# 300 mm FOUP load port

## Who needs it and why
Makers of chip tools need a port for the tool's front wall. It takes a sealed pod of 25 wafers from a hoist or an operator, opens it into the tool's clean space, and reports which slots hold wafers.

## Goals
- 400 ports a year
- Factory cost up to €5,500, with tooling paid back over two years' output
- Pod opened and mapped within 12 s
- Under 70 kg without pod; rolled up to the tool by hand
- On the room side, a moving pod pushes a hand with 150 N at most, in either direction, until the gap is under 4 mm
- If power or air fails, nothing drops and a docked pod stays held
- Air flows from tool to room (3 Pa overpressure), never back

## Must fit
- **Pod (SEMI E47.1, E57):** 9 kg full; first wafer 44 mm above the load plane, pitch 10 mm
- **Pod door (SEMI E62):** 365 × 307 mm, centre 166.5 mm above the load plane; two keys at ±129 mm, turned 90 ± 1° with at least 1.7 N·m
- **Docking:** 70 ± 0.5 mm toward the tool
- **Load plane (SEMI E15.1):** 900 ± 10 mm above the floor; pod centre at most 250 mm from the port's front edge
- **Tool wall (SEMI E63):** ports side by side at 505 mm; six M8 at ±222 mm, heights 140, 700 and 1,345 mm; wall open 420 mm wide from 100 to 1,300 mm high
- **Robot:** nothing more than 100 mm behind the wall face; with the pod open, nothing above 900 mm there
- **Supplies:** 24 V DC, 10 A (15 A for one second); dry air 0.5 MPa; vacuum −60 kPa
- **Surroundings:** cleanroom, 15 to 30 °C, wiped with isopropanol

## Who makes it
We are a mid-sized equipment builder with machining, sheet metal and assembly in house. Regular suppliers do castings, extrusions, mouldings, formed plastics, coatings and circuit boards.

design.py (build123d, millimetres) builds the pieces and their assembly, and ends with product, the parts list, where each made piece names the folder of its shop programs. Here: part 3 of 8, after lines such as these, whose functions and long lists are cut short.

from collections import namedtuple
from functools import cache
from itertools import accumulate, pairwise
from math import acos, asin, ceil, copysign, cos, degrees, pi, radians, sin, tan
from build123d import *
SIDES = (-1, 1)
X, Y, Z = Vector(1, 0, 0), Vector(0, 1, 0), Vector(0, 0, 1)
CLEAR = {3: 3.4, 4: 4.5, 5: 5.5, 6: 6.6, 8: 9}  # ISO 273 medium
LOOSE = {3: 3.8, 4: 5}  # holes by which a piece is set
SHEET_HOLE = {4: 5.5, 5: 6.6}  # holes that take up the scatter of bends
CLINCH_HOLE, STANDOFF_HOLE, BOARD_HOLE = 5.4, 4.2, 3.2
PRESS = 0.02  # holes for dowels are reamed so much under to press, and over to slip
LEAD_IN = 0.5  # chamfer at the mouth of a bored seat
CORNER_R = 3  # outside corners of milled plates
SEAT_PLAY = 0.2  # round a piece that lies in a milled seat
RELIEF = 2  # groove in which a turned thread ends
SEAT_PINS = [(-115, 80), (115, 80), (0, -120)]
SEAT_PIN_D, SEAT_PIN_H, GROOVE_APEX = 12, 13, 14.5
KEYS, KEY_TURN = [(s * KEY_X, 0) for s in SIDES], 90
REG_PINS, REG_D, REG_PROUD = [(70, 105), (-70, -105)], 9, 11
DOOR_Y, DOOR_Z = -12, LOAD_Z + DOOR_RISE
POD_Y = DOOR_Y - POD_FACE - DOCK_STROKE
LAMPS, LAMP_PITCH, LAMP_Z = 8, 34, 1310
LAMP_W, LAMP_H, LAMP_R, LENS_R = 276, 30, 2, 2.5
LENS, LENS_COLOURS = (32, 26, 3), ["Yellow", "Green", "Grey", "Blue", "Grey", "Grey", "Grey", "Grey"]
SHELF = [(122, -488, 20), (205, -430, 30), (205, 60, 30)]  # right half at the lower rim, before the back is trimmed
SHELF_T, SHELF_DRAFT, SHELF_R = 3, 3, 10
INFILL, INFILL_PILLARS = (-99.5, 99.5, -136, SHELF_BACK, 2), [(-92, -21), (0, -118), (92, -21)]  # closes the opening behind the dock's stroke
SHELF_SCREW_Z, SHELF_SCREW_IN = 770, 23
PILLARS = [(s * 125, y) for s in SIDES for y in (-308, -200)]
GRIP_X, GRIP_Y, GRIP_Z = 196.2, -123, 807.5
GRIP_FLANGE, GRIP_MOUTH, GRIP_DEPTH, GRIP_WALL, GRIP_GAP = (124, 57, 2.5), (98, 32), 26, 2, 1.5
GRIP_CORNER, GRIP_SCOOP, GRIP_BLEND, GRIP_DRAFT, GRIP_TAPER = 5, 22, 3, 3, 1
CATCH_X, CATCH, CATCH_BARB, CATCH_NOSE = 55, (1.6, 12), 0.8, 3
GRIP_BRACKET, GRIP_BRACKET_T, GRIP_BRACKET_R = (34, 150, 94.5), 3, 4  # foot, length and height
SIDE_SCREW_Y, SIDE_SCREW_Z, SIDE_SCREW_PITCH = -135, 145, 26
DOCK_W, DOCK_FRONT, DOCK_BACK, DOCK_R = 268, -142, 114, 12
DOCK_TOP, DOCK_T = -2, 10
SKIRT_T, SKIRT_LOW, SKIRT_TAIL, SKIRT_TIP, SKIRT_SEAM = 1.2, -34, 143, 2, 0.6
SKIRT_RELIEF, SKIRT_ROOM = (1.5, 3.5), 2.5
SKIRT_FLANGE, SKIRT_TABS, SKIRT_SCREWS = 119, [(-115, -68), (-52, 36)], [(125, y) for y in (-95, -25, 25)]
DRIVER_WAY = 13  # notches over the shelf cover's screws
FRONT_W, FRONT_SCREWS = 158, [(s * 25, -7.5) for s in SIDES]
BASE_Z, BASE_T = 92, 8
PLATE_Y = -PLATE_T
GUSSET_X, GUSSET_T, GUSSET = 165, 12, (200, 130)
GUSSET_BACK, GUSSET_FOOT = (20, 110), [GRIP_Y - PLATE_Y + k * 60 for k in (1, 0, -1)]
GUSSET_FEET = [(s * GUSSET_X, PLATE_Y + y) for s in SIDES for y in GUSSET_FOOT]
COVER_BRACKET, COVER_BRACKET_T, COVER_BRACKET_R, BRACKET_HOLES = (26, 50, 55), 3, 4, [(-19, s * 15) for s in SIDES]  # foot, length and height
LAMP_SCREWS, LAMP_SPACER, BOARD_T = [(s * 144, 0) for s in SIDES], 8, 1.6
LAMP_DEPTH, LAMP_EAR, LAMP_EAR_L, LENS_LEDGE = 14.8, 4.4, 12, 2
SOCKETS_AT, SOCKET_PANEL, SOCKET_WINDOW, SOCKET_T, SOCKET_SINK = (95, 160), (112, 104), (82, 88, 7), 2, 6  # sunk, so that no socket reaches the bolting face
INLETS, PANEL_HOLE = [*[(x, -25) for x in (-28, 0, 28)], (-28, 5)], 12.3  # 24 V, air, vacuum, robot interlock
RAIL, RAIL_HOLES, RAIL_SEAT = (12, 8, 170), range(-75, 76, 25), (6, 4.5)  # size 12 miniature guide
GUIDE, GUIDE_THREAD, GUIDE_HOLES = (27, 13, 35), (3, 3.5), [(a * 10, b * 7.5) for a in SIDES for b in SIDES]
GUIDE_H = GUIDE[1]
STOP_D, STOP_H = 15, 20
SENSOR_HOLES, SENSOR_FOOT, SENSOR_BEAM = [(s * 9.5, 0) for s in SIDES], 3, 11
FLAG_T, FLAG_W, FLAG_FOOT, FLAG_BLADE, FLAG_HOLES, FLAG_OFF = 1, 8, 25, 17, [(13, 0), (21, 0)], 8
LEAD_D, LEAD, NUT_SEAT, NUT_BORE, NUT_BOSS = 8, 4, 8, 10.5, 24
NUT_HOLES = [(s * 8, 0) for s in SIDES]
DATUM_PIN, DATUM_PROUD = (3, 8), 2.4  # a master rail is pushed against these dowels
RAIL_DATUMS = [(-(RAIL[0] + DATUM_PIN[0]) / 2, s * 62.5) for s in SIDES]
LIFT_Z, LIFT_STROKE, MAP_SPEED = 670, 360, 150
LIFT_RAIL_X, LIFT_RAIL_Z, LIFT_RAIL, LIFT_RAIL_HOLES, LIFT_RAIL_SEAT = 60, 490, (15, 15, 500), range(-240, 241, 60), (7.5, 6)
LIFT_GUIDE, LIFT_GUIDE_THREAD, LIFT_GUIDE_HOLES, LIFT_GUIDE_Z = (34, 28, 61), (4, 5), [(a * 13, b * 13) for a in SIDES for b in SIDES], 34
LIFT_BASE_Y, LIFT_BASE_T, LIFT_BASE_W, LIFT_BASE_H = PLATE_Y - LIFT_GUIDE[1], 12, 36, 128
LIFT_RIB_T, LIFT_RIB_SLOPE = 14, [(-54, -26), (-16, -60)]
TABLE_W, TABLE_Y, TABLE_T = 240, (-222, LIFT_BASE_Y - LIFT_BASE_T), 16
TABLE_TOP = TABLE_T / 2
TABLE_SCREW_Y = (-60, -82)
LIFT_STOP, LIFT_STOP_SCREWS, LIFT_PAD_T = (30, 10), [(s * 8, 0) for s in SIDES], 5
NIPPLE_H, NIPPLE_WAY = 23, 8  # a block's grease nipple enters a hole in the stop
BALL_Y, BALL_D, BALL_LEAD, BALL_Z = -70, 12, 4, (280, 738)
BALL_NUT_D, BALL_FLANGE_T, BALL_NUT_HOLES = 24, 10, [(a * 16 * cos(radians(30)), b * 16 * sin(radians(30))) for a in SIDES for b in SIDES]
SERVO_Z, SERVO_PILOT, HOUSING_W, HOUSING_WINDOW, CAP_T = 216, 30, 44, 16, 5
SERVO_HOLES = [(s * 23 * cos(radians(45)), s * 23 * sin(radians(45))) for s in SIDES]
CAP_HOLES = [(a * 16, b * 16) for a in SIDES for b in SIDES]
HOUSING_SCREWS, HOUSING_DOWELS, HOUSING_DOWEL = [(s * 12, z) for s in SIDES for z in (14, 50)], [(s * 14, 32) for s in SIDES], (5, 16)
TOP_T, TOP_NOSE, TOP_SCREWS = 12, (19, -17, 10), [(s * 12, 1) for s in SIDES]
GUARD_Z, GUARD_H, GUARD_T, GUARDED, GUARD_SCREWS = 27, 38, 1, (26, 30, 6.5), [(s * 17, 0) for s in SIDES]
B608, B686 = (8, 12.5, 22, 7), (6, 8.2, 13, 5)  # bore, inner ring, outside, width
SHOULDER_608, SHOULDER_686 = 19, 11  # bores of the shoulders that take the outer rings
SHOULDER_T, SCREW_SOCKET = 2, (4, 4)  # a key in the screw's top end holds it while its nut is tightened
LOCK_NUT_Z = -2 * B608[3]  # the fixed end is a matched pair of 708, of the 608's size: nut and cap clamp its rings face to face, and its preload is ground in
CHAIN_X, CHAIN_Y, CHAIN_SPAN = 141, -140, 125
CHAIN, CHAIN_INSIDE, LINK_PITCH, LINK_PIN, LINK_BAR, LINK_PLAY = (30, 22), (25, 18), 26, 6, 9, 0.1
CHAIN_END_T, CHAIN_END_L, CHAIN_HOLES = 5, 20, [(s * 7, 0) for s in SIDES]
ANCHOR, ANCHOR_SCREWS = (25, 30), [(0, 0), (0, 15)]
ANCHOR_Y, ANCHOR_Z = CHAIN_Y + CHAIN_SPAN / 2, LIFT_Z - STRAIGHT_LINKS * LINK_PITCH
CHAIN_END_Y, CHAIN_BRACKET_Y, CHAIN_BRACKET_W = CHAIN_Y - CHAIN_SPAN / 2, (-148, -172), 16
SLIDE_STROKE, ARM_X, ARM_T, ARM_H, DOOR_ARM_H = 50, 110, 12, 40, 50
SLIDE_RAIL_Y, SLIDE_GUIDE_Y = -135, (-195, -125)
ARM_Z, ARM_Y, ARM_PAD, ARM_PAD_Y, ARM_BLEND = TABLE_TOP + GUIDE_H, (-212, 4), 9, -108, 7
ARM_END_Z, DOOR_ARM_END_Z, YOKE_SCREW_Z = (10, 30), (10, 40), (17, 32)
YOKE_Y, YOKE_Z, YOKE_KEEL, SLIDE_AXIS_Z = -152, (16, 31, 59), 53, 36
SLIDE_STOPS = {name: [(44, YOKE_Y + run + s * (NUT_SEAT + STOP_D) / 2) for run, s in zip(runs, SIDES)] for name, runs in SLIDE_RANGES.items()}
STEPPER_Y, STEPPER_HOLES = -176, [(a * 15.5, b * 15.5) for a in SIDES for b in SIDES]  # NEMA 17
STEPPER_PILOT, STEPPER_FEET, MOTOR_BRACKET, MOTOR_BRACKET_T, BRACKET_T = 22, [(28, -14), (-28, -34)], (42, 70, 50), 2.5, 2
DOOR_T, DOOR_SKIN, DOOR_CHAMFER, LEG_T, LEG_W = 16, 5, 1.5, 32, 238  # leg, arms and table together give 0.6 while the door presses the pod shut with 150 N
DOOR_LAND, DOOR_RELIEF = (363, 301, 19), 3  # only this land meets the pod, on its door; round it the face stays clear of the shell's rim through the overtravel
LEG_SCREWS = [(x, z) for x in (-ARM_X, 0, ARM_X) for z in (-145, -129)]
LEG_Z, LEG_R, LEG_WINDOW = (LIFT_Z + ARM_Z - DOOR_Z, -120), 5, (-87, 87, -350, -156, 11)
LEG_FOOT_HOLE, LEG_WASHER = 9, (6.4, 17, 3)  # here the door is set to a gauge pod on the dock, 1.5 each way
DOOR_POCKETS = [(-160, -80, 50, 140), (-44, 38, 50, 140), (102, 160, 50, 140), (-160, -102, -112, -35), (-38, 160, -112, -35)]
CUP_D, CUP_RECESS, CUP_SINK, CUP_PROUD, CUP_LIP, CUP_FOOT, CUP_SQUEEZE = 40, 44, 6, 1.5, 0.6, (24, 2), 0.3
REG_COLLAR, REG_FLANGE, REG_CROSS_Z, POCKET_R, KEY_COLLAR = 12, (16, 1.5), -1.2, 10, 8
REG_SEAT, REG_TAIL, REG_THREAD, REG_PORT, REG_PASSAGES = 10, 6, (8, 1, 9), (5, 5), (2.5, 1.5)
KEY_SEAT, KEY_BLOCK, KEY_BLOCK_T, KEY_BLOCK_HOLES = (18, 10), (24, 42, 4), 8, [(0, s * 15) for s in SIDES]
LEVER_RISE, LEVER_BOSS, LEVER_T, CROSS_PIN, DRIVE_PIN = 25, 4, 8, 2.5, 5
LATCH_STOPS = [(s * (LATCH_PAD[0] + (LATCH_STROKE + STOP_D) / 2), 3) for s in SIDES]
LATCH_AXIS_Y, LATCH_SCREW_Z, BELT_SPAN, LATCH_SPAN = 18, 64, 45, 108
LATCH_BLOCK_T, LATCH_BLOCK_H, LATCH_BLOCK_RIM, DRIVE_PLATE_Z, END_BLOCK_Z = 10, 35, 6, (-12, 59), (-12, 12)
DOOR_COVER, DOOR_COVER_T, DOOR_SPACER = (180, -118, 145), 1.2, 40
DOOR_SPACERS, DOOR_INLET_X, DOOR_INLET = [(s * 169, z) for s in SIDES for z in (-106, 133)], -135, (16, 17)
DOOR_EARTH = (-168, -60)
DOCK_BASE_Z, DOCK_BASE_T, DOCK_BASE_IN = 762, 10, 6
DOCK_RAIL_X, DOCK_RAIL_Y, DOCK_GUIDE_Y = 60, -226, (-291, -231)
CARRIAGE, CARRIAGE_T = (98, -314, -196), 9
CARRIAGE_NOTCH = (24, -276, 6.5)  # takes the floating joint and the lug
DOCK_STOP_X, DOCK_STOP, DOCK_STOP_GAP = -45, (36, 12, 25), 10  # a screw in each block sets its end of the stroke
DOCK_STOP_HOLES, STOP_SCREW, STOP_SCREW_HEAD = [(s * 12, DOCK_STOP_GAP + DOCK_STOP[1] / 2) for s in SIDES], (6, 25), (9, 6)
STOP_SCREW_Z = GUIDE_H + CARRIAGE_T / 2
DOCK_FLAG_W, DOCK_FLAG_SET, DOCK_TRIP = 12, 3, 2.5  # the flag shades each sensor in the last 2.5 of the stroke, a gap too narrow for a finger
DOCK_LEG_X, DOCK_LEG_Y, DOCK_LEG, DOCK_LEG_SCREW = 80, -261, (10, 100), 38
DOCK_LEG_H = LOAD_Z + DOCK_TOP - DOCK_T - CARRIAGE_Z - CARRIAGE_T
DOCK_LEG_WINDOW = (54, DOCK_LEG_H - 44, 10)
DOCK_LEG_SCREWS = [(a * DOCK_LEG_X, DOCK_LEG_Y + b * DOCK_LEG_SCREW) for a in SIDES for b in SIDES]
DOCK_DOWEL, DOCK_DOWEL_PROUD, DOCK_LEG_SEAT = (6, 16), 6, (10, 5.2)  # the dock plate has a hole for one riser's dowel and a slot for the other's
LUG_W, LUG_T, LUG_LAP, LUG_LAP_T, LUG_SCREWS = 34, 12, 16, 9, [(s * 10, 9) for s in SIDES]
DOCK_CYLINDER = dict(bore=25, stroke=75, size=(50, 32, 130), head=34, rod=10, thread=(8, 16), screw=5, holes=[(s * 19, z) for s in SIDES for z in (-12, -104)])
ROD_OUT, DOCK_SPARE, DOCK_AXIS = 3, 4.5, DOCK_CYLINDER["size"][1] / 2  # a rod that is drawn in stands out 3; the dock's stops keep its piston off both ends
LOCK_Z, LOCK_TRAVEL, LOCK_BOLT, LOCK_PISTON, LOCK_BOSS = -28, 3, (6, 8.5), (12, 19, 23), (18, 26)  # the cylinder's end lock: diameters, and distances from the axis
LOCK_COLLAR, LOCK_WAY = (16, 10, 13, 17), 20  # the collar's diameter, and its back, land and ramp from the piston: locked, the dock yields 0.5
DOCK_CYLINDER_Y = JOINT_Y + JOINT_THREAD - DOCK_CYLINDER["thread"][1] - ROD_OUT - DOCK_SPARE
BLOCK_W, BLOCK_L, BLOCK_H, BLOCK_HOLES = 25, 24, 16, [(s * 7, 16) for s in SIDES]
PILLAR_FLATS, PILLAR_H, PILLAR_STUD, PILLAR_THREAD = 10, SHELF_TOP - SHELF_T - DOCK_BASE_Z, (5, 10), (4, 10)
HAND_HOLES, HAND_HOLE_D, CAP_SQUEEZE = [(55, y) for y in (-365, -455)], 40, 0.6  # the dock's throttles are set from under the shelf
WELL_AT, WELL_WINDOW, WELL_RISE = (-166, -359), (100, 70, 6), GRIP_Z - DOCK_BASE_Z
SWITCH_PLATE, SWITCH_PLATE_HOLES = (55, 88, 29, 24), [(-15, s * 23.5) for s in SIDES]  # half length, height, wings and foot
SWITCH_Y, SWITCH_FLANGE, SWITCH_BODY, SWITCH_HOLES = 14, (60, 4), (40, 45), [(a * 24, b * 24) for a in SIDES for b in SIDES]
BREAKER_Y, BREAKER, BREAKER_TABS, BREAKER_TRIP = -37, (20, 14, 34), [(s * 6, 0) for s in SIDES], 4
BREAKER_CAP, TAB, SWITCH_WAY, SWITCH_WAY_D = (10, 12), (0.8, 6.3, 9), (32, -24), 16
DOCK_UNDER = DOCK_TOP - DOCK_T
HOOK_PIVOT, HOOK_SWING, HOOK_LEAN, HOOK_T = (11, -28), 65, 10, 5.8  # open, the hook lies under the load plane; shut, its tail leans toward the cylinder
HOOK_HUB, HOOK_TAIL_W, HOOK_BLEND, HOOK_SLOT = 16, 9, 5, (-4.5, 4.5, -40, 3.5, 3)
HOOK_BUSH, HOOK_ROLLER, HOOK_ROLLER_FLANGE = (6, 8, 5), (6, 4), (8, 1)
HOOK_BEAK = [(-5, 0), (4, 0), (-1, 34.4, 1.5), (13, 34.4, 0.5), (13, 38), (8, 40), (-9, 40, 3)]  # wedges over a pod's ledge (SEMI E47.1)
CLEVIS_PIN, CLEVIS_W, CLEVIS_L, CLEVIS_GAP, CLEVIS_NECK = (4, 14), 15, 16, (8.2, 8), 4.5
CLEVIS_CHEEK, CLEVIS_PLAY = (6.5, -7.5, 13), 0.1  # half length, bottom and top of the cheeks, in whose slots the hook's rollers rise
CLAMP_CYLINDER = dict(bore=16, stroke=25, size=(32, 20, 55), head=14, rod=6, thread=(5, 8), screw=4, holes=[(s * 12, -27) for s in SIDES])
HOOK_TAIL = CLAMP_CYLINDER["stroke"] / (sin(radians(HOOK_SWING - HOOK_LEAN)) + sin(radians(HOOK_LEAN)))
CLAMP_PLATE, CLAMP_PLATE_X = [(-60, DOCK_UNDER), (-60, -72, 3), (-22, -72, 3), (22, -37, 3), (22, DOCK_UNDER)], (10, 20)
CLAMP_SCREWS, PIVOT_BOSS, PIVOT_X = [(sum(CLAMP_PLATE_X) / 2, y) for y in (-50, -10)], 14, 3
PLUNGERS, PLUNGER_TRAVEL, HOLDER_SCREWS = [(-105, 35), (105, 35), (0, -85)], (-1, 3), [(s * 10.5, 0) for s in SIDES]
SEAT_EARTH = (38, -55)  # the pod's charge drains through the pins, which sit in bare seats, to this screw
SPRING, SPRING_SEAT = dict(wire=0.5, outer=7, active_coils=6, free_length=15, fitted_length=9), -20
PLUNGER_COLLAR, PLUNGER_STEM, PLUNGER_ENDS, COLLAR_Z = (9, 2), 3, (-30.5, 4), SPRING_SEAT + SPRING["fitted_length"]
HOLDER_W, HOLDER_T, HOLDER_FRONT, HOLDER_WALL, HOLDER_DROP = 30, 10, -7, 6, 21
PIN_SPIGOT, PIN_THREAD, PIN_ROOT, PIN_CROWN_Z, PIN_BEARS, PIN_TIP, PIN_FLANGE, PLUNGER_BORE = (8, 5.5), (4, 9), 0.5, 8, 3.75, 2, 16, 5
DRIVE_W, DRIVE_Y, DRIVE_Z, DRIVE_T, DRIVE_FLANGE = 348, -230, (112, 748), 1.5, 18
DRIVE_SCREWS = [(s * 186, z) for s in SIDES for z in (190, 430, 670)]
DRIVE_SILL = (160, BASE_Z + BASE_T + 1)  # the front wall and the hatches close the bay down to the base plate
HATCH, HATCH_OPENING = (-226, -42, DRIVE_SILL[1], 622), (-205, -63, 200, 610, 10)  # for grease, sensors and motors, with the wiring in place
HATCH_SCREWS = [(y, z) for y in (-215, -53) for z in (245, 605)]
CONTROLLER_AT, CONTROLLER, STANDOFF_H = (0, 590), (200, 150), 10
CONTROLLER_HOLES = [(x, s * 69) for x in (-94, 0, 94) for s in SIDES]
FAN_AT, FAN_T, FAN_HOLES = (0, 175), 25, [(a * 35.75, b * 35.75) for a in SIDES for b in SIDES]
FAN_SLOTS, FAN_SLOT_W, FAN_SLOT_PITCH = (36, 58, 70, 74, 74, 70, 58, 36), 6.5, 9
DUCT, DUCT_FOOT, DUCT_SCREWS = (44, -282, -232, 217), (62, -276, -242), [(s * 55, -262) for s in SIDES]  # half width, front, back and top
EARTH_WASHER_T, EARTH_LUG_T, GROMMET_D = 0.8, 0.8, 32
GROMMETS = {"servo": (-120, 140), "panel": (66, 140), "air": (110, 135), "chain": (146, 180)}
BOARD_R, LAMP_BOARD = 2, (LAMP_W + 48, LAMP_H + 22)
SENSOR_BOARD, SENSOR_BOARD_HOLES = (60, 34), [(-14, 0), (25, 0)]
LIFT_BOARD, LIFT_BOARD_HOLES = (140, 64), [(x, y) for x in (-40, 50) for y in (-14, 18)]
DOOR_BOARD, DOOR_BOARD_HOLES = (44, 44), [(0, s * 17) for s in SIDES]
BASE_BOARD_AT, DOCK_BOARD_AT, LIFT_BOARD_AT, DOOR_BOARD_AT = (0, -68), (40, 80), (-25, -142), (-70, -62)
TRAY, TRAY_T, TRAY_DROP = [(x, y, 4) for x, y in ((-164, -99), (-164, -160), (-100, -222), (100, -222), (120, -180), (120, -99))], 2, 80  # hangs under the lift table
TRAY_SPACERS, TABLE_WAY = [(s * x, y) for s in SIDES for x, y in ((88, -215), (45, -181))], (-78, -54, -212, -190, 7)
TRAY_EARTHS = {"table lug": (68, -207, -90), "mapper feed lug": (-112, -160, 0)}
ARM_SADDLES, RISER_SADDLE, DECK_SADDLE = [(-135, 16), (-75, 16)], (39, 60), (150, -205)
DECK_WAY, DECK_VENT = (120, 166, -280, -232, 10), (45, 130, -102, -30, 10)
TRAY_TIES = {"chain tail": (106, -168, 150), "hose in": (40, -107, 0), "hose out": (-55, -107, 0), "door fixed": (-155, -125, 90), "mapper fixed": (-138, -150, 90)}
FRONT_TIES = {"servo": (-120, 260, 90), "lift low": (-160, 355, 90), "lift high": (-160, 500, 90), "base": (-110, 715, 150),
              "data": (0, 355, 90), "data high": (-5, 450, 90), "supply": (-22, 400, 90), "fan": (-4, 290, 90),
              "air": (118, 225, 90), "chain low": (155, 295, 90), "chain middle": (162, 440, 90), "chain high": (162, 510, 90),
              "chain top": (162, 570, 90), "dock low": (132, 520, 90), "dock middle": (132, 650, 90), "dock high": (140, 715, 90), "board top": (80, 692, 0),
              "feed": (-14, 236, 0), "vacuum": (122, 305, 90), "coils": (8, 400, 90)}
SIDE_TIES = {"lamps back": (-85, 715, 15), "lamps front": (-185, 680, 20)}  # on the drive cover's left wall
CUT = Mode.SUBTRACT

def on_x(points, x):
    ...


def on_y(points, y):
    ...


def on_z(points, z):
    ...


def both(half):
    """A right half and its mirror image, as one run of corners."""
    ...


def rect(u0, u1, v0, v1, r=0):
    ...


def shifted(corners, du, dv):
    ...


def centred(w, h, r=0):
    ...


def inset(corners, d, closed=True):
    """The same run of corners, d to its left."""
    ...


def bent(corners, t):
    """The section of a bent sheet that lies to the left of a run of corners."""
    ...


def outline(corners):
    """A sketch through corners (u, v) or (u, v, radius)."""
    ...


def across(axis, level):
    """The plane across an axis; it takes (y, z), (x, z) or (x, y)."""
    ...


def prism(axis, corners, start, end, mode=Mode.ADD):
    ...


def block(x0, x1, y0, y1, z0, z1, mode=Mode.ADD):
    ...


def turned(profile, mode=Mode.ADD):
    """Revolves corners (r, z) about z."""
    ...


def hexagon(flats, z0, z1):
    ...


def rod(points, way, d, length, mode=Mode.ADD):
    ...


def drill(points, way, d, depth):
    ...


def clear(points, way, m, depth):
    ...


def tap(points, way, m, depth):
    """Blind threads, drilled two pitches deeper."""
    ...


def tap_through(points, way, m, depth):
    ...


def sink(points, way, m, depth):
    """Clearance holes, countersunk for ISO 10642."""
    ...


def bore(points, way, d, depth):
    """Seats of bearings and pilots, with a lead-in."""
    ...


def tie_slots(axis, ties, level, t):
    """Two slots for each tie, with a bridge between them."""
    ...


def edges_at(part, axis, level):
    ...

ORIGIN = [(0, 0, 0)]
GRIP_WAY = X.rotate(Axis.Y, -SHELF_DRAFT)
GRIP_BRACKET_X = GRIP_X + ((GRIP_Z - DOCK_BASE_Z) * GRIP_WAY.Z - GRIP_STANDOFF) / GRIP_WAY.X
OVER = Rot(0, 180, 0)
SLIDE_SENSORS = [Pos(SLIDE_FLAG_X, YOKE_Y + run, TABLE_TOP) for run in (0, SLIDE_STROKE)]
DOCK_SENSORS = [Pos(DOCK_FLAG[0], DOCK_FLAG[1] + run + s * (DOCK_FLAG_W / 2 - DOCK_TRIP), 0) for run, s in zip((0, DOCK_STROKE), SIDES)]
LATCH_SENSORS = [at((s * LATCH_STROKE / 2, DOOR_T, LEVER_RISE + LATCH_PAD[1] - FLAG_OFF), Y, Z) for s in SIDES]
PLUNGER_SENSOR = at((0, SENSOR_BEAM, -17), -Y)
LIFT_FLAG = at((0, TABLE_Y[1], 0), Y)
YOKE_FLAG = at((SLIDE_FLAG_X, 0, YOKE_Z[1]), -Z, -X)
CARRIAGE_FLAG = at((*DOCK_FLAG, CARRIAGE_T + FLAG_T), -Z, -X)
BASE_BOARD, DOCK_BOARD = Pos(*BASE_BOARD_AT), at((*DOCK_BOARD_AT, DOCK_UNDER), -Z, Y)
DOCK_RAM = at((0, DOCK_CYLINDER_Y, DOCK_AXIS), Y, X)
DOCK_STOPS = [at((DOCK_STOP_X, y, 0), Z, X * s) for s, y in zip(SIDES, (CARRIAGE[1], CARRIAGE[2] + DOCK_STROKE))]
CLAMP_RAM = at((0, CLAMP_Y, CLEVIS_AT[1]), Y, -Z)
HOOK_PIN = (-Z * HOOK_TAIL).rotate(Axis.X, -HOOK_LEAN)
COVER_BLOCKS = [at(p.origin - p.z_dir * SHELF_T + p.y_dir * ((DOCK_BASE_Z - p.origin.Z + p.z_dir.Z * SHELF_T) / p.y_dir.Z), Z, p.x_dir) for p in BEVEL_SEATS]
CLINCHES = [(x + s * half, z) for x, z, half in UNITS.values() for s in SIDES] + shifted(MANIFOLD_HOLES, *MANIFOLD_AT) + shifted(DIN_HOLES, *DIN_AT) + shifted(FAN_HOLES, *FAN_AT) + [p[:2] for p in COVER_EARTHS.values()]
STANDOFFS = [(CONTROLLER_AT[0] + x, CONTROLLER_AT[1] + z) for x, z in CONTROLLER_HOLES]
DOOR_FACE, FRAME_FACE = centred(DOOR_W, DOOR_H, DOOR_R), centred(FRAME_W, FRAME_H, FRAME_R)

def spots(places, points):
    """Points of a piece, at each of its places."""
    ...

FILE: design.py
@cache
def make_drive_cover():
    t, half = DRIVE_T, DRIVE_W / 2
    right = [(half, DRIVE_Y, 2 * t), (half, PLATE_Y - t, t), (half + DRIVE_FLANGE, PLATE_Y - t, 0)]
    with BuildPart() as cover:
        prism(Z, bent(both(right)[3:] + right, t), *DRIVE_Z)
        block(-DRIVE_SILL[0], DRIVE_SILL[0], DRIVE_Y, DRIVE_Y + t, DRIVE_SILL[1], DRIVE_Z[0])
        prism(X, rect(*HATCH_OPENING), -half, half, CUT)
        drill(on_x(HATCH_SCREWS, -half), X, CLINCH_HOLE, DRIVE_W)
        drill(on_y(DRIVE_SCREWS, PLATE_Y), -Y, SHEET_HOLE[4], t)
        drill(on_y(CLINCHES, DRIVE_Y), Y, CLINCH_HOLE, t)
        drill(on_y(STANDOFFS, DRIVE_Y), Y, STANDOFF_HOLE, t)
        drill(on_y(GROMMETS.values(), DRIVE_Y), Y, GROMMET_D, t)
        tie_slots(Y, FRONT_TIES, DRIVE_Y, t)
        tie_slots(X, SIDE_TIES, -half, t)
        with BuildSketch(across(Y, DRIVE_Y)):  # fan inlet
            for k, length in enumerate(FAN_SLOTS):
                with Locations((FAN_AT[0], FAN_AT[1] + (k - (len(FAN_SLOTS) - 1) / 2) * FAN_SLOT_PITCH)):
                    SlotOverall(length, FAN_SLOT_W)
        extrude(amount=t, dir=Y, mode=CUT)
    return cover.part


@cache
def make_drive_hatch():
    """Its notch passes the foot of a cover bracket."""
    half, top = COVER_BRACKET[1] / 2 + RELIEF, BASE_Z + BASE_T + COVER_BRACKET_T + RELIEF
    with BuildPart() as hatch:
        prism(X, rect(*HATCH, CORNER_R), 0, DRIVE_T)
        prism(X, rect(SIDE_SCREW_Y - half, SIDE_SCREW_Y + half, BASE_Z, top, 1), 0, DRIVE_T, CUT)
        drill(on_x(HATCH_SCREWS, 0), X, LOOSE[4], DRIVE_T)
    return hatch.part


@cache
def make_fan_duct():
    """Turns the fan's air down through the notch in the base plate; its corners stay open by the bend radius."""
    (half, front, back, top), (toe, *foot), t, floor = DUCT, DUCT_FOOT, DRIVE_T, BASE_Z + BASE_T
    r, gap = 2 * t, 4
    with BuildPart() as duct:
        prism(Z, bent([(-half, back), (-half, front, r), (half, front, r), (half, back)], t), floor + gap, top - gap)
        prism(X, bent([(DRIVE_Y - FAN_T - 1, top), (front, top, r), (front, top - 2 * gap)], t), gap - half, half - gap)
        sole = bent([(half - t, floor + 2 * gap), (half - t, floor, r), (toe, floor)], t)
        for s in SIDES:
            prism(Y, [(s * x, *rest) for x, *rest in sole], *foot)
        drill(on_z(DUCT_SCREWS, floor), Z, SHEET_HOLE[4], t)
    return duct.part


@cache
def make_grip_bracket():
    """Leads the hand's pull into the gusset under it, and the shelf cover slides over its top; x points out of the shelf."""
    (foot, length, height), t = GRIP_BRACKET, GRIP_BRACKET_T
    seat = Plane(origin=(GRIP_X - GRIP_BRACKET_X, 0, GRIP_Z - DOCK_BASE_Z), x_dir=Y, z_dir=GRIP_WAY)
    with BuildPart() as bracket:
        prism(Y, bent([(-foot, 0), (0, 0, GRIP_BRACKET_R + t), (-height * tan(radians(SHELF_DRAFT)), height)], t), -length / 2, length / 2)
        fillet([e for e in bracket.edges().filter_by(GeomType.LINE) if abs(e.length - t) < 1e-3], GRIP_CORNER)
        for opening in (inset(centred(*GRIP_MOUTH, GRIP_CORNER), -GRIP_WALL), centred(2 * CATCH_X, CATCH[1] + 2 * SEAT_PLAY)):
            extrude(seat * outline(opening), amount=GRIP_DEPTH, dir=-GRIP_WAY, mode=CUT)
        clear([(GUSSET_X - GRIP_BRACKET_X, PLATE_Y + y - GRIP_Y, 0) for y in GUSSET_FOOT], Z, 6, t)
    return bracket.part


LAMP_X = [(k - (LAMPS - 1) / 2) * LAMP_PITCH for k in range(LAMPS)]


@cache
def make_lamp_housing():
    with BuildPart() as housing:
        prism(Z, centred(LAMP_W + 2 * LAMP_EAR_L, LAMP_H, LAMP_R), 0, LAMP_EAR)
        prism(Z, centred(LAMP_W, LAMP_H, LAMP_R), LAMP_EAR, LAMP_DEPTH)
        for grow, floor in ((SEAT_PLAY, LAMP_DEPTH - LENS[2]), (-2 * LENS_LEDGE, 0)):
            with BuildSketch(across(Z, floor)):
                with GridLocations(LAMP_PITCH, 0, LAMPS, 1):
                    RectangleRounded(LENS[0] + grow, LENS[1] + grow, LENS_R + SEAT_PLAY / 2)
            extrude(amount=LAMP_DEPTH, mode=CUT)
        clear(on_z(LAMP_SCREWS, 0), Z, 3, LAMP_EAR)
    return housing.part


@cache
def make_lens():
    with BuildPart() as lens:
        prism(Z, centred(*LENS[:2], LENS_R), 0, LENS[2])
    return lens.part


def board(w, h, holes):
    with BuildPart() as bare:
        prism(Z, centred(w, h, BOARD_R), 0, BOARD_T)
        drill(on_z(holes, 0), Z, BOARD_HOLE, BOARD_T)
    return bare.part


@cache
def make_lamp_board():
    """The sensors' plugs stand on the strip under the housing."""
    return board(*LAMP_BOARD, LAMP_SCREWS)


@cache
def make_sensor_board():
    return board(*SENSOR_BOARD, SENSOR_BOARD_HOLES)


@cache
def make_lift_board():
    return board(*LIFT_BOARD, LIFT_BOARD_HOLES)


@cache
def make_door_board():
    return board(*DOOR_BOARD, DOOR_BOARD_HOLES)


@cache
def make_controller_board():
    return board(*CONTROLLER, CONTROLLER_HOLES)


# ======== Dock
@cache
def make_dock_base():
    t, edge = DOCK_BASE_T, inset(both(SHELF), DOCK_BASE_IN)
    with BuildPart() as base:
        prism(Z, both([*edge[:2], (edge[2][0], PLATE_Y, CORNER_R)]), -t, 0)
        for x0, x1, *rest in (DECK_VENT, DECK_WAY):  # for the fan's air, and for cables and hoses
            for s in SIDES:
                prism(Z, rect(s * x0, s * x1, *rest), -t, 0, CUT)
        drill(on_z(HAND_HOLES, 0), -Z, HAND_HOLE_D, t)
        drill([(0, DOCK_CYLINDER_Y + LOCK_Z, 0)], -Z, LOCK_WAY, t)  # without air, the end lock is released from below
        drill(on_z([SWITCH_WAY], 0), -Z, SWITCH_WAY_D, t)
        tap_through(spots([BASE_BOARD], SENSOR_BOARD_HOLES) + on_z([DECK_SADDLE], 0), -Z, 3, t)
        clear(on_z(GUSSET_FEET, 0), -Z, 6, t)
        drill(on_z(shifted(RAIL_DATUMS, DOCK_RAIL_X, DOCK_RAIL_Y), 0), -Z, DATUM_PIN[0] - PRESS, t)
        tap_through([(s * DOCK_RAIL_X, DOCK_RAIL_Y + y, 0) for s in SIDES for y in RAIL_HOLES] + spots(DOCK_SENSORS, SENSOR_HOLES), -Z, 3, t)
        tap_through(on_z(PILLARS + INFILL_PILLARS, 0), -Z, PILLAR_STUD[0], t)
        tap_through(spots(DOCK_STOPS, DOCK_STOP_HOLES) + spots([DOCK_RAM], on_y(DOCK_CYLINDER["holes"], DOCK_AXIS)), -Z, 5, t)
        tap_through(on_z(shifted(SWITCH_PLATE_HOLES, *WELL_AT), 0) + spots(COVER_BLOCKS, on_z(BLOCK_HOLES, -DOCK_BASE_Z)), -Z, 4, t)
    return base.part


@cache
def make_switch_plate():
    """Back and sides of the main switch's well; the corners stay open by the bend radius."""
    (half, height, wing, foot), t = SWITCH_PLATE, SOCKET_T
    r, gap = 2 * t, 5
    with BuildPart() as plate:
        prism(Z, bent([(-wing, -half), (t, -half, r), (t, half, r), (-wing, half)], t), gap, height)
        prism(Y, bent([(-foot, 0), (t, 0, r), (t, 2 * gap)], t), gap - half, half - gap)
        drill([(0, SWITCH_Y, WELL_RISE)], X, SWITCH_BODY[0] + 1, t)
        drill(on_x(shifted(SWITCH_HOLES, SWITCH_Y, WELL_RISE), 0), X, CLINCH_HOLE, t)
        drill([(0, BREAKER_Y, WELL_RISE)], X, PANEL_HOLE, t)
        drill(on_z(SWITCH_PLATE_HOLES, 0), Z, LOOSE[4], t)
    return plate.part


@cache
def make_shelf_infill():
    with BuildPart() as infill:
        prism(Z, rect(*INFILL), -SHELF_T, 0)
        sink(on_z(INFILL_PILLARS, 0), -Z, 4, SHELF_T)
    return infill.part


BLOCK_WAY = Y.rotate(Axis.X, -SHELF_DRAFT)


@cache
def make_cover_block():
    lean = radians(SHELF_DRAFT)
    rise = SHELF_SCREW_Z - DOCK_BASE_Z - SHELF_T * sin(lean)
    with BuildPart() as piece:
        prism(X, [(0, 0), (BLOCK_L, 0), (BLOCK_L, BLOCK_H), (BLOCK_H * tan(lean), BLOCK_H)], -BLOCK_W / 2, BLOCK_W / 2)
        tap([(0, rise * tan(lean), rise)], BLOCK_WAY, 4, 10)
        drill(on_z(BLOCK_HOLES, 0), Z, LOOSE[4], BLOCK_H)
    return piece.part


@cache
def make_pillar():
    m, length = PILLAR_STUD
    root = m / 2 - LEAD_IN
    with BuildPart() as pillar:
        hexagon(PILLAR_FLATS, 0, PILLAR_H)
        turned([(0, -length), (root, -length), (m / 2, LEAD_IN - length), (m / 2, -RELIEF), (root, -RELIEF), (root, 0), (0, 0)])
        tap([(0, 0, PILLAR_H)], -Z, *PILLAR_THREAD)
    return pillar.part


DOCK_GUIDES = [Pos(s * DOCK_RAIL_X, y) for y in DOCK_GUIDE_Y for s in SIDES]


@cache
def make_dock_carriage():
    half, front, back = CARRIAGE
    with BuildPart() as carriage:
        prism(Z, both([CARRIAGE_NOTCH, (CARRIAGE_NOTCH[0], front, CORNER_R), (half, front, CORNER_R), (half, back, CORNER_R)]), 0, CARRIAGE_T)
        clear(spots(DOCK_GUIDES, GUIDE_HOLES), Z, 3, CARRIAGE_T)
        sink(on_z(DOCK_LEG_SCREWS, 0), Z, 5, CARRIAGE_T)
        tap_through(spots([CARRIAGE_FLAG], on_z(FLAG_HOLES, FLAG_T)), -Z, 3, CARRIAGE_T)
        tap_through(on_z(shifted(LUG_SCREWS, 0, CARRIAGE_NOTCH[1]), 0), Z, 4, CARRIAGE_T)
    return carriage.part


@cache
def make_dock_lug():
    low, top = -LUG_LAP_T, CARRIAGE_T + LUG_LAP_T
    with BuildPart() as lug:
        prism(X, [(-LUG_T, low), (0, low), (0, CARRIAGE_T), (LUG_LAP, CARRIAGE_T), (LUG_LAP, top), (-LUG_T, top)], -LUG_W / 2, LUG_W / 2)
        drill(on_z(LUG_SCREWS, CARRIAGE_T), Z, LOOSE[4], LUG_LAP_T)
        tap_through([(0, 0, DOCK_AXIS - GUIDE_H)], -Y, DOCK_CYLINDER["thread"][0], LUG_T)
    return lug.part


@cache
def make_dock_riser():
    t, length = DOCK_LEG
    with BuildPart() as leg:
        block(-t / 2, t / 2, -length / 2, length / 2, 0, DOCK_LEG_H)
        prism(X, shifted(centred(*DOCK_LEG_WINDOW), 0, DOCK_LEG_H / 2), -t, t, CUT)
        tap([(0, s * DOCK_LEG_SCREW, 0) for s in SIDES], Z, 5, 14)
        tap([(0, s * DOCK_LEG_SCREW, DOCK_LEG_H) for s in SIDES], -Z, 5, 14)
        drill([(0, 0, DOCK_LEG_H)], -Z, DOCK_DOWEL[0] - PRESS, DOCK_LEG_H / 2)
        tap_through(on_x([RISER_SADDLE], t / 2), -X, 3, t)
    return leg.part


@cache
def make_dock_plate():
    half, front = DOCK_W / 2 - SKIRT_ROOM, DOCK_FRONT + SKIRT_T
    ((y0, _), (_, y1)), gap, notch_r, slip = SKIRT_TABS, SKIRT_RELIEF[0], DRIVER_WAY / 2, DOCK_DOWEL[0] + PRESS
    leg_screws = on_z(shifted(DOCK_LEG_SCREWS, 0, -POD_Y), DOCK_TOP)
    with BuildPart() as plate:
        prism(Z, both([(half, front, DOCK_R), (half, DOCK_BACK, CORNER_R)]), DOCK_UNDER, DOCK_TOP)
        for s in SIDES:  # seats of the skirts
            prism(Z, rect(s * (SKIRT_FLANGE - gap), s * DOCK_W, y0 - gap, y1 + gap, CORNER_R), DOCK_TOP - SKIRT_T, DOCK_TOP, CUT)
        with BuildSketch(across(Z, DOCK_UNDER)):
            with Locations(*[(x + copysign(notch_r, x), y - POD_Y) for x, y in PILLARS]):
                SlotCenterToCenter(DRIVER_WAY, DRIVER_WAY)
            with Locations((-DOCK_LEG_X, DOCK_LEG_Y - POD_Y)):
                SlotCenterToCenter(2, slip)
        extrude(amount=DOCK_T, mode=CUT)
        drill([(DOCK_LEG_X, DOCK_LEG_Y - POD_Y, DOCK_TOP)], -Z, slip, DOCK_T)
        clear(leg_screws, -Z, 5, DOCK_T)
        drill(leg_screws, -Z, *DOCK_LEG_SEAT)
        prism(Z, shifted(rect(*HOOK_SLOT), 0, HOOK_PIVOT[0]), DOCK_UNDER, DOCK_TOP, CUT)
        bore(on_z(SEAT_PINS, DOCK_TOP), -Z, PIN_SPIGOT[0], PIN_SPIGOT[1] + 1)
        clear(on_z(SEAT_PINS, DOCK_TOP), -Z, 4, DOCK_T)
        drill(on_z(PLUNGERS, DOCK_UNDER), Z, PLUNGER_BORE, DOCK_T)
        drill(on_z(PLUNGERS, DOCK_UNDER), Z, PLUNGER_COLLAR[0] + 1, COLLAR_Z + PLUNGER_COLLAR[1] + PLUNGER_TRAVEL[1] - DOCK_UNDER)
        sink(on_z(CLAMP_SCREWS, DOCK_TOP), -Z, 5, DOCK_T)
        tap_through(on_z(both(SKIRT_SCREWS) + [p for place in PLUNGERS for p in shifted(HOLDER_SCREWS, *place)], DOCK_TOP), -Z, 3, DOCK_T)
        tap_through(on_z([SEAT_EARTH], DOCK_TOP), -Z, 4, DOCK_T)
        tap(on_y(FRONT_SCREWS, front), Y, 4, 11)
        tap(spots([DOCK_BOARD], SENSOR_BOARD_HOLES), Z, 3, 6.5)
    return plate.part


@cache
def make_locating_pin():
    """Kinematic coupling pin of SEMI E57; its crown bears at 45 degrees."""
    r, (d, length), tip = SEAT_PIN_D / 2, PIN_SPIGOT, (PIN_TIP / 2, SEAT_PIN_H)
    low, fit = DOCK_TOP - length, d / 2 - 0.005
    with BuildPart() as pin:
        with BuildSketch(Plane.XZ):
            with BuildLine():
                Polyline(tip, (0, SEAT_PIN_H), (0, low), (fit - 0.4, low), (fit, low + 0.4), (fit, DOCK_TOP - PIN_ROOT))
                RadiusArc((fit, DOCK_TOP - PIN_ROOT), (fit + PIN_ROOT, DOCK_TOP), PIN_ROOT)
                Polyline((fit + PIN_ROOT, DOCK_TOP), (PIN_FLANGE / 2, DOCK_TOP), (PIN_FLANGE / 2, 0), (r + PIN_ROOT, 0))
                RadiusArc((r + PIN_ROOT, 0), (r, PIN_ROOT), PIN_ROOT)
                Line((r, PIN_ROOT), (r, PIN_CROWN_Z))
                ThreePointArc((r, PIN_CROWN_Z), (PIN_BEARS, GROOVE_APEX - PIN_BEARS), tip)
            make_face()
        revolve(axis=Axis.Z)
        tap([(0, 0, low)], Z, *PIN_THREAD)
    return pin.part


@cache
def make_plunger():
    """Its stem shades the sensor while a pod presses it down."""
    (low, top), (collar, t), shoulder = PLUNGER_ENDS, PLUNGER_COLLAR, SPRING_SEAT - PLUNGER_TRAVEL[0]
    r, stem = PLUNGER_BORE / 2, PLUNGER_STEM / 2
    fit = r - 0.05
    with BuildPart() as plunger:
        turned([(0, top), (fit, top, 1.5), (fit, COLLAR_Z + t), (collar / 2, COLLAR_Z + t), (collar / 2, COLLAR_Z), (r, COLLAR_Z), (r, shoulder), (stem, shoulder), (stem, low), (0, low)])
    return plunger.part


@cache
def make_plunger_spring():
    return ring(SPRING["outer"] - 2 * SPRING["wire"], SPRING["outer"], SPRING["fitted_length"])


@cache
def make_plunger_holder():
    front, back, t = HOLDER_FRONT, SENSOR_BEAM + HOLDER_WALL, HOLDER_T
    with BuildPart() as holder:
        prism(X, [(front, 0), (front, -t), (SENSOR_BEAM, -t), (SENSOR_BEAM, -HOLDER_DROP), (back, -HOLDER_DROP), (back, 0)], -HOLDER_W / 2, HOLDER_W / 2)
        drill(ORIGIN, -Z, SPRING["outer"] + 1, DOCK_UNDER - SPRING_SEAT)
        drill(ORIGIN, -Z, PLUNGER_STEM + 0.3, t)
        clear(on_z(HOLDER_SCREWS, 0), -Z, 3, t)
        tap_through(spots([PLUNGER_SENSOR], SENSOR_HOLES), Y, 3, HOLDER_WALL)
    return holder.part

@cache
def make_clamp_bracket():
    inner, outer = CLAMP_PLATE_X
    with BuildPart() as bracket:
        prism(X, CLAMP_PLATE, inner, outer)
        rod(on_x([HOOK_PIVOT], inner), -X, PIVOT_BOSS, inner - PIVOT_X)
        tap_through(on_x([HOOK_PIVOT], outer), -X, 5, outer - PIVOT_X)
        tap_through(spots([CLAMP_RAM], on_y(CLAMP_CYLINDER["holes"], 0)), X, 4, outer)
        tap(on_z(CLAMP_SCREWS, DOCK_UNDER), -Z, 5, 12)
    return bracket.part


@cache
def make_clamp_hook():
    """From its pivot, shut."""
    boss = HOOK_HUB / 2
    with BuildPart() as hook:
        with BuildSketch(Plane.YZ) as side:
            add(outline(HOOK_BEAK))
            Circle(boss)
            with Locations((HOOK_PIN.Y / 2, HOOK_PIN.Z / 2)):
                SlotCenterToCenter(HOOK_TAIL, HOOK_TAIL_W, rotation=90 - HOOK_LEAN)
            fillet([v for edge in side.edges().filter_by(GeomType.LINE) for v in edge.vertices() if abs(Vector(v).length - boss) < 1e-3], HOOK_BLEND)
        extrude(amount=HOOK_T / 2, both=True)
        drill([(-HOOK_T, 0, 0)], X, HOOK_BUSH[1] - PRESS, 2 * HOOK_T)
        drill([HOOK_PIN - X * HOOK_T], X, CLEVIS_PIN[0] - PRESS, 2 * HOOK_T)
    return hook.part


@cache
def make_clevis():
    (half, low, top), (gap, throat), slot = CLEVIS_CHEEK, CLEVIS_GAP, HOOK_ROLLER[0] + CLEVIS_PLAY
    with BuildPart() as clevis:
        with BuildSketch(Plane.YZ):
            add(outline([(-CLEVIS_L, low), (half, low, CORNER_R), (half, top, 1), (-half, top, 1), (-half, CLEVIS_NECK, CORNER_R), (-CLEVIS_L, CLEVIS_NECK)]))
            with Locations((0, top / 2)):
                SlotCenterToCenter(top + 1, slot, rotation=90, mode=CUT)
        extrude(amount=CLEVIS_W / 2, both=True)
        block(-gap / 2, gap / 2, -throat, half, low, top, CUT)
        tap_through([(0, -CLEVIS_L, 0)], Y, CLAMP_CYLINDER["thread"][0], CLEVIS_L - slot)
    return clevis.part


# ======== Stops and flags
@cache
def make_stop_buffer():
    with BuildPart() as post:
        rod(ORIGIN, Z, STOP_D, STOP_H)
        chamfer(post.edges().filter_by(GeomType.CIRCLE), LEAD_IN)
        clear(ORIGIN, Z, 4, STOP_H)
    return post.part


@cache
def make_dock_stop():
    """From the face of its screw's head."""
    w, t, h = DOCK_STOP
    with BuildPart() as stop:
        block(-w / 2, w / 2, DOCK_STOP_GAP, DOCK_STOP_GAP + t, 0, h)
        clear(on_z(DOCK_STOP_HOLES, 0), Z, 5, h)
        tap_through([(0, DOCK_STOP_GAP, STOP_SCREW_Z)], Y, STOP_SCREW[0], t)
    return stop.part


@cache
def make_lift_stop():
    """Stands across the end of a rail, and carries a pad."""
    t = LIFT_STOP[1]
    with BuildPart() as stop:
        prism(Y, centred(*LIFT_STOP), -LIFT_GUIDE[1] - LIFT_BASE_T, 0)
        tap(on_y(LIFT_STOP_SCREWS, 0), -Y, 5, 12)
        drill([(0, -NIPPLE_H, t / 2)], -Z, NIPPLE_WAY, t)
    return stop.part


def flag(blade, w=FLAG_W):
    prism(Y, bent([(-FLAG_T / 2, blade), (-FLAG_T / 2, 0, 2 * FLAG_T), (FLAG_FOOT, 0)], FLAG_T), -w / 2, w / 2)


@cache
def make_sensor_flag():
    with BuildPart() as angle:
        flag(FLAG_BLADE)
        clear(on_z(FLAG_HOLES, 0), Z, 3, FLAG_T)
    return angle.part


@cache
def make_lift_flag():
    with BuildPart() as angle:
        flag(PLATE_Y - TABLE_Y[1] - 2 * SENSOR_FOOT)
        clear(on_z(FLAG_HOLES, 0), Z, 3, FLAG_T)
    return angle.part


@cache
def make_dock_flag():
    with BuildPart() as angle:
        flag(FLAG_BLADE, DOCK_FLAG_W)
        with BuildSketch():
            with Locations(*FLAG_HOLES):
                SlotCenterToCenter(DOCK_FLAG_SET, CLEAR[3], rotation=90)
        extrude(amount=FLAG_T, mode=CUT)
    return angle.part


# ======== Lift and slides
LIFT_BASE_HOLES = [p for s in SIDES for p in shifted(LIFT_GUIDE_HOLES, 0, s * LIFT_GUIDE_Z)]


@cache
def make_lift_base():
    t, (tip, root) = LIFT_BASE_T, LIFT_RIB_SLOPE
    with BuildPart() as base:
        prism(Y, centred(LIFT_BASE_W, LIFT_BASE_H), -t, 0)
        prism(X, [(-t, -TABLE_TOP), (tip[0], -TABLE_TOP), tip, root, (-t, root[1])], -LIFT_RIB_T / 2, LIFT_RIB_T / 2)
        clear(on_y(LIFT_BASE_HOLES, 0), -Y, 4, t)
        tap([(0, y - LIFT_BASE_Y, -TABLE_TOP) for y in TABLE_SCREW_Y], -Z, 6, 16)
    return base.part


@cache
def make_lift_table():
    t, faces = TABLE_T, [Pos(), OVER]
    with BuildPart() as table:
        prism(Z, rect(-TABLE_W / 2, TABLE_W / 2, *TABLE_Y, CORNER_R), -t / 2, t / 2)
        drill([(0, BALL_Y, t / 2)], -Z, BALL_NUT_D + 0.5, t)
        prism(Z, rect(*TABLE_WAY), -t / 2, t / 2, CUT)
        drill(on_z(both(shifted(RAIL_DATUMS, ARM_X, SLIDE_RAIL_Y)), t / 2), -Z, DATUM_PIN[0] - PRESS, t)
        clear([(s * LIFT_RAIL_X, y, t / 2) for s in SIDES for y in TABLE_SCREW_Y], -Z, 6, t)
        small = spots(faces, [(ARM_X, SLIDE_RAIL_Y + y) for y in RAIL_HOLES] + spots(SLIDE_SENSORS, SENSOR_HOLES))
        large = [p for face, stops in zip(faces, SLIDE_STOPS.values()) for p in spots([face], stops + shifted(STEPPER_FEET, 0, STEPPER_Y))]
        large += spots([Pos()], shifted(BALL_NUT_HOLES, 0, BALL_Y) + TRAY_SPACERS)
        for m, points in ((3, small), (4, large)):
            tap_through([(p.X, p.Y, t / 2) for p in points], -Z, m, t)
        tap(spots([LIFT_FLAG], FLAG_HOLES), -Y, 3, 6)
        tap([(TABLE_W / 2, y, 0) for y in CHAIN_BRACKET_Y], -X, 4, 10)
    return table.part


@cache
def make_screw_housing():
    """One stepped bore takes the servo's pilot and both bearings."""
    half, back, top, nip, (pin, pin_l) = HOUSING_W / 2, PLATE_Y - BALL_Y, BALL_Z[0] - SERVO_Z, 0.1, HOUSING_DOWEL
    with BuildPart() as housing:
        prism(Z, both([(half, -half, CORNER_R), (half, back)]), 0, top - nip)  # the cap clamps the outer rings to their shoulder
        prism(Y, shifted(centred(*GUARDED), 0, GUARD_Z), -half, HOUSING_WINDOW, CUT)
        tap(on_y(shifted(GUARD_SCREWS, 0, GUARD_Z), -half), Y, 3, 6)
        bore(ORIGIN, Z, SERVO_PILOT, top + LOCK_NUT_Z - SHOULDER_T)
        drill(ORIGIN, Z, SHOULDER_608, top)
        bore([(0, 0, top - nip)], -Z, B608[2], -LOCK_NUT_Z - nip)
        drill(on_y(HOUSING_DOWELS, back), -Y, pin - PRESS, pin_l / 2 + 2)
        tap(on_z(SERVO_HOLES, 0), Z, 4, 9)
        tap(on_z(CAP_HOLES, top), -Z, 4, 9)
        tap(on_y(HOUSING_SCREWS, back), -Y, 6, 12)
    return housing.part


@cache
def make_coupling_guard():
    with BuildPart() as guard:
        prism(Z, centred(HOUSING_W, GUARD_H, 2), 0, GUARD_T)
        clear(on_z(GUARD_SCREWS, 0), Z, 3, GUARD_T)
    return guard.part


@cache
def make_bearing_cap():
    with BuildPart() as cap:
        prism(Z, centred(HOUSING_W, HOUSING_W, CORNER_R), 0, CAP_T)
        drill(ORIGIN, Z, SHOULDER_608, CAP_T)
        sink(on_z(CAP_HOLES, CAP_T), -Z, 4, CAP_T)
    return cap.part


@cache
def make_top_bracket():
    back = PLATE_Y - BALL_Y
    with BuildPart() as bracket:
        prism(Z, both([TOP_NOSE, (TOP_NOSE[0], back)]), B608[3] - TOP_T, B608[3])
        bore([(0, 0, B608[3])], -Z, B608[2], B608[3] + 0.3)  # this bearing floats
        drill([(0, 0, B608[3])], -Z, SHOULDER_608, TOP_T)
        tap(on_y(TOP_SCREWS, back), -Y, 5, 12)
    return bracket.part


def arm_bar(height, end_screws):
    front, back = ARM_Y
    with BuildPart() as arm:
        block(-ARM_T / 2, ARM_T / 2, front, back, 0, height)
        block(-GUIDE[0] / 2, GUIDE[0] / 2, front, ARM_PAD_Y, 0, ARM_PAD)
        fillet([e for e in edges_at(arm, Y, ARM_PAD_Y) if abs(abs(e.center().X) - ARM_T / 2) < 1e-3], ARM_BLEND)
        clear([(x, y + dy, 0) for dy in SLIDE_GUIDE_Y for x, y in GUIDE_HOLES], Z, 3, ARM_PAD)
        clear([(-ARM_T / 2, YOKE_Y, z) for z in YOKE_SCREW_Z], X, 4, ARM_T)
        tap([(0, back, z) for z in end_screws], -Y, 6, 14)
        tap_through(on_x(ARM_SADDLES, ARM_T / 2), -X, 3, ARM_T)
    return arm.part


@cache
def make_slide_arm():
    return arm_bar(ARM_H, ARM_END_Z)


@cache
def make_door_arm():
    return arm_bar(DOOR_ARM_H, DOOR_ARM_END_Z)


@cache
def make_yoke():
    half, (low, step, high), t = ARM_X - ARM_T / 2, YOKE_Z, NUT_SEAT
    with BuildPart() as yoke:
        prism(Y, both([(YOKE_KEEL, low, 2), (YOKE_KEEL, step, 5), (half, step), (half, high)]), -t / 2, t / 2)
        drill([(0, -t / 2, SLIDE_AXIS_Z)], Y, NUT_BORE, t)
        clear(on_y(shifted(NUT_HOLES, 0, SLIDE_AXIS_Z), -t / 2), Y, 3, t)
        tap(spots([YOKE_FLAG], FLAG_HOLES), Z, 3, 6)
        for s in SIDES:
            tap([(s * half, 0, ARM_Z + z) for z in YOKE_SCREW_Z], X * -s, 4, 10)
    return yoke.part


@cache
def make_motor_bracket():
    (foot, w, height), t, axis = MOTOR_BRACKET, MOTOR_BRACKET_T, SLIDE_AXIS_Z - TABLE_TOP
    with BuildPart() as bracket:
        prism(X, bent([(-foot, 0), (t, 0, 2 * t), (t, height)], t), -w / 2, w / 2)
        drill([(0, 0, axis)], Y, STEPPER_PILOT + 0.3, t)
        clear(on_y(shifted(STEPPER_HOLES, 0, axis), 0), Y, 3, t)
        clear(on_z(STEPPER_FEET, 0), Z, 4, t)
    return bracket.part


@cache
def make_chain_anchor():
    length = PLATE_Y - ANCHOR_Y
    with BuildPart() as anchor:
        prism(Y, shifted(centred(*ANCHOR), 0, ANCHOR_SCREWS[1][1] / 2), -length, 0)
        tap(on_y(ANCHOR_SCREWS, 0), -Y, 5, 12)
        tap(on_y(CHAIN_HOLES, -length), Y, 4, 9)
    return anchor.part


@cache
def make_chain_bracket():
    t, half, reach = BRACKET_T, CHAIN_BRACKET_W / 2, CHAIN_X - TABLE_W / 2
    with BuildPart() as bracket:
        prism(Z, bent([(0, CHAIN_BRACKET_Y[0] - CHAIN_END_Y + half), (0, -t, 2 * t), (reach + CHAIN[0] / 2, -t)], t), -half, half)
        clear([(0, y - CHAIN_END_Y, 0) for y in CHAIN_BRACKET_Y], X, 4, t)
        clear(on_y(shifted(CHAIN_HOLES, reach, 0), 0), -Y, 4, t)
    return bracket.part


@cache
def make_lift_tray():
    with BuildPart() as tray:
        prism(Z, TRAY, -TRAY_T, 0)
        clear(on_z(TRAY_SPACERS, 0), -Z, 4, TRAY_T)
        drill(on_z(shifted(LIFT_BOARD_HOLES, *LIFT_BOARD_AT), 0), -Z, STANDOFF_HOLE, TRAY_T)
        drill([(x, y, 0) for x, y, turn in TRAY_EARTHS.values()], -Z, CLINCH_HOLE, TRAY_T)
        tie_slots(Z, TRAY_TIES, -TRAY_T, TRAY_T)
    return tray.part


# ======== Port door
CROSS_WAY = Y.rotate(Axis.Z, -KEY_TURN / 2)
LATCH_BLOCK_SCREWS = [(s * (LATCH_SPAN + LATCH_BLOCK_T) / 2, LATCH_SCREW_Z + z) for s, heights in zip(SIDES, (DRIVE_PLATE_Z, END_BLOCK_Z)) for z in heights]
LEG_FEET = [(s * ARM_X, LIFT_Z + ARM_Z + z - DOOR_Z) for s in SIDES for z in DOOR_ARM_END_Z]


@cache
def make_door_body():
    """Its face, keys and pins are those of SEMI E62."""
    t = DOOR_T
    with BuildPart() as door:
        prism(Y, DOOR_FACE, DOOR_RELIEF, t)
        chamfer(edges_at(door, Y, DOOR_RELIEF), DOOR_CHAMFER)
        prism(Y, centred(*DOOR_LAND), 0, DOOR_RELIEF)
        for pocket in DOOR_POCKETS:
            prism(Y, rect(*pocket, POCKET_R), DOOR_SKIN, t, CUT)
        drill(on_y(REG_PINS, 0), Y, CUP_RECESS, CUP_SINK)
        drill(on_y(REG_PINS, 0), Y, REG_SEAT, t)
        drill(on_y(KEYS, 0), Y, KEY_COLLAR + 1, t)
        bore(on_y(KEYS, t), -Y, KEY_SEAT[0], KEY_SEAT[1] + 0.5)
        tap(on_y(LEG_SCREWS, t), -Y, 5, 10.5)
        tap(on_y(LATCH_STOPS + LATCH_BLOCK_SCREWS, t), -Y, 4, 11.5)
        tap(on_y([p for key in KEYS for p in shifted(KEY_BLOCK_HOLES, *key)] + DOOR_SPACERS + [DOOR_EARTH], t), -Y, 4, 10)
        tap([(x, t, LEVER_RISE) for x in RAIL_HOLES] + spots(LATCH_SENSORS, SENSOR_HOLES) + on_y(shifted(DOOR_BOARD_HOLES, *DOOR_BOARD_AT), t), -Y, 3, 7)
    return door.part


@cache
def make_door_leg():
    with BuildPart() as leg:
        prism(Y, rect(-LEG_W / 2, LEG_W / 2, *LEG_Z, LEG_R), 0, LEG_T)
        prism(Y, rect(*LEG_WINDOW), 0, LEG_T, CUT)
        clear(on_y(LEG_SCREWS, 0), Y, 5, LEG_T)
        drill(on_y(LEG_FEET, 0), Y, LEG_FOOT_HOLE, LEG_T)
    return leg.part


def notch(grow):
    """The door cover's inlet for cable and hose, open toward the door."""
    half, depth = DOOR_INLET[0] / 2 + grow, DOOR_INLET[1] + grow
    return both([(half, 0), (half, depth, half - 1)])


@cache
def make_door_cover():
    """A tray, from the inside of its back; the corners stay open by the bend radius."""
    (half, low, high), t, lip = DOOR_COVER, DOOR_COVER_T, 0.5 - DOOR_SPACER
    r, gap = 2 * t, 3
    with BuildPart() as cover:
        prism(Z, bent([(half, lip), (half, t, r), (-half, t, r), (-half, lip)], t), low + gap, high - gap)
        prism(X, bent([(lip, low), (t, low, r), (t, high, r), (lip, high)], t), gap - half, half - gap)
        clear(on_y(DOOR_SPACERS, 0), Y, 4, t)
        prism(Z, shifted(notch(0), DOOR_INLET_X, lip), low, low + t, CUT)
    return cover.part
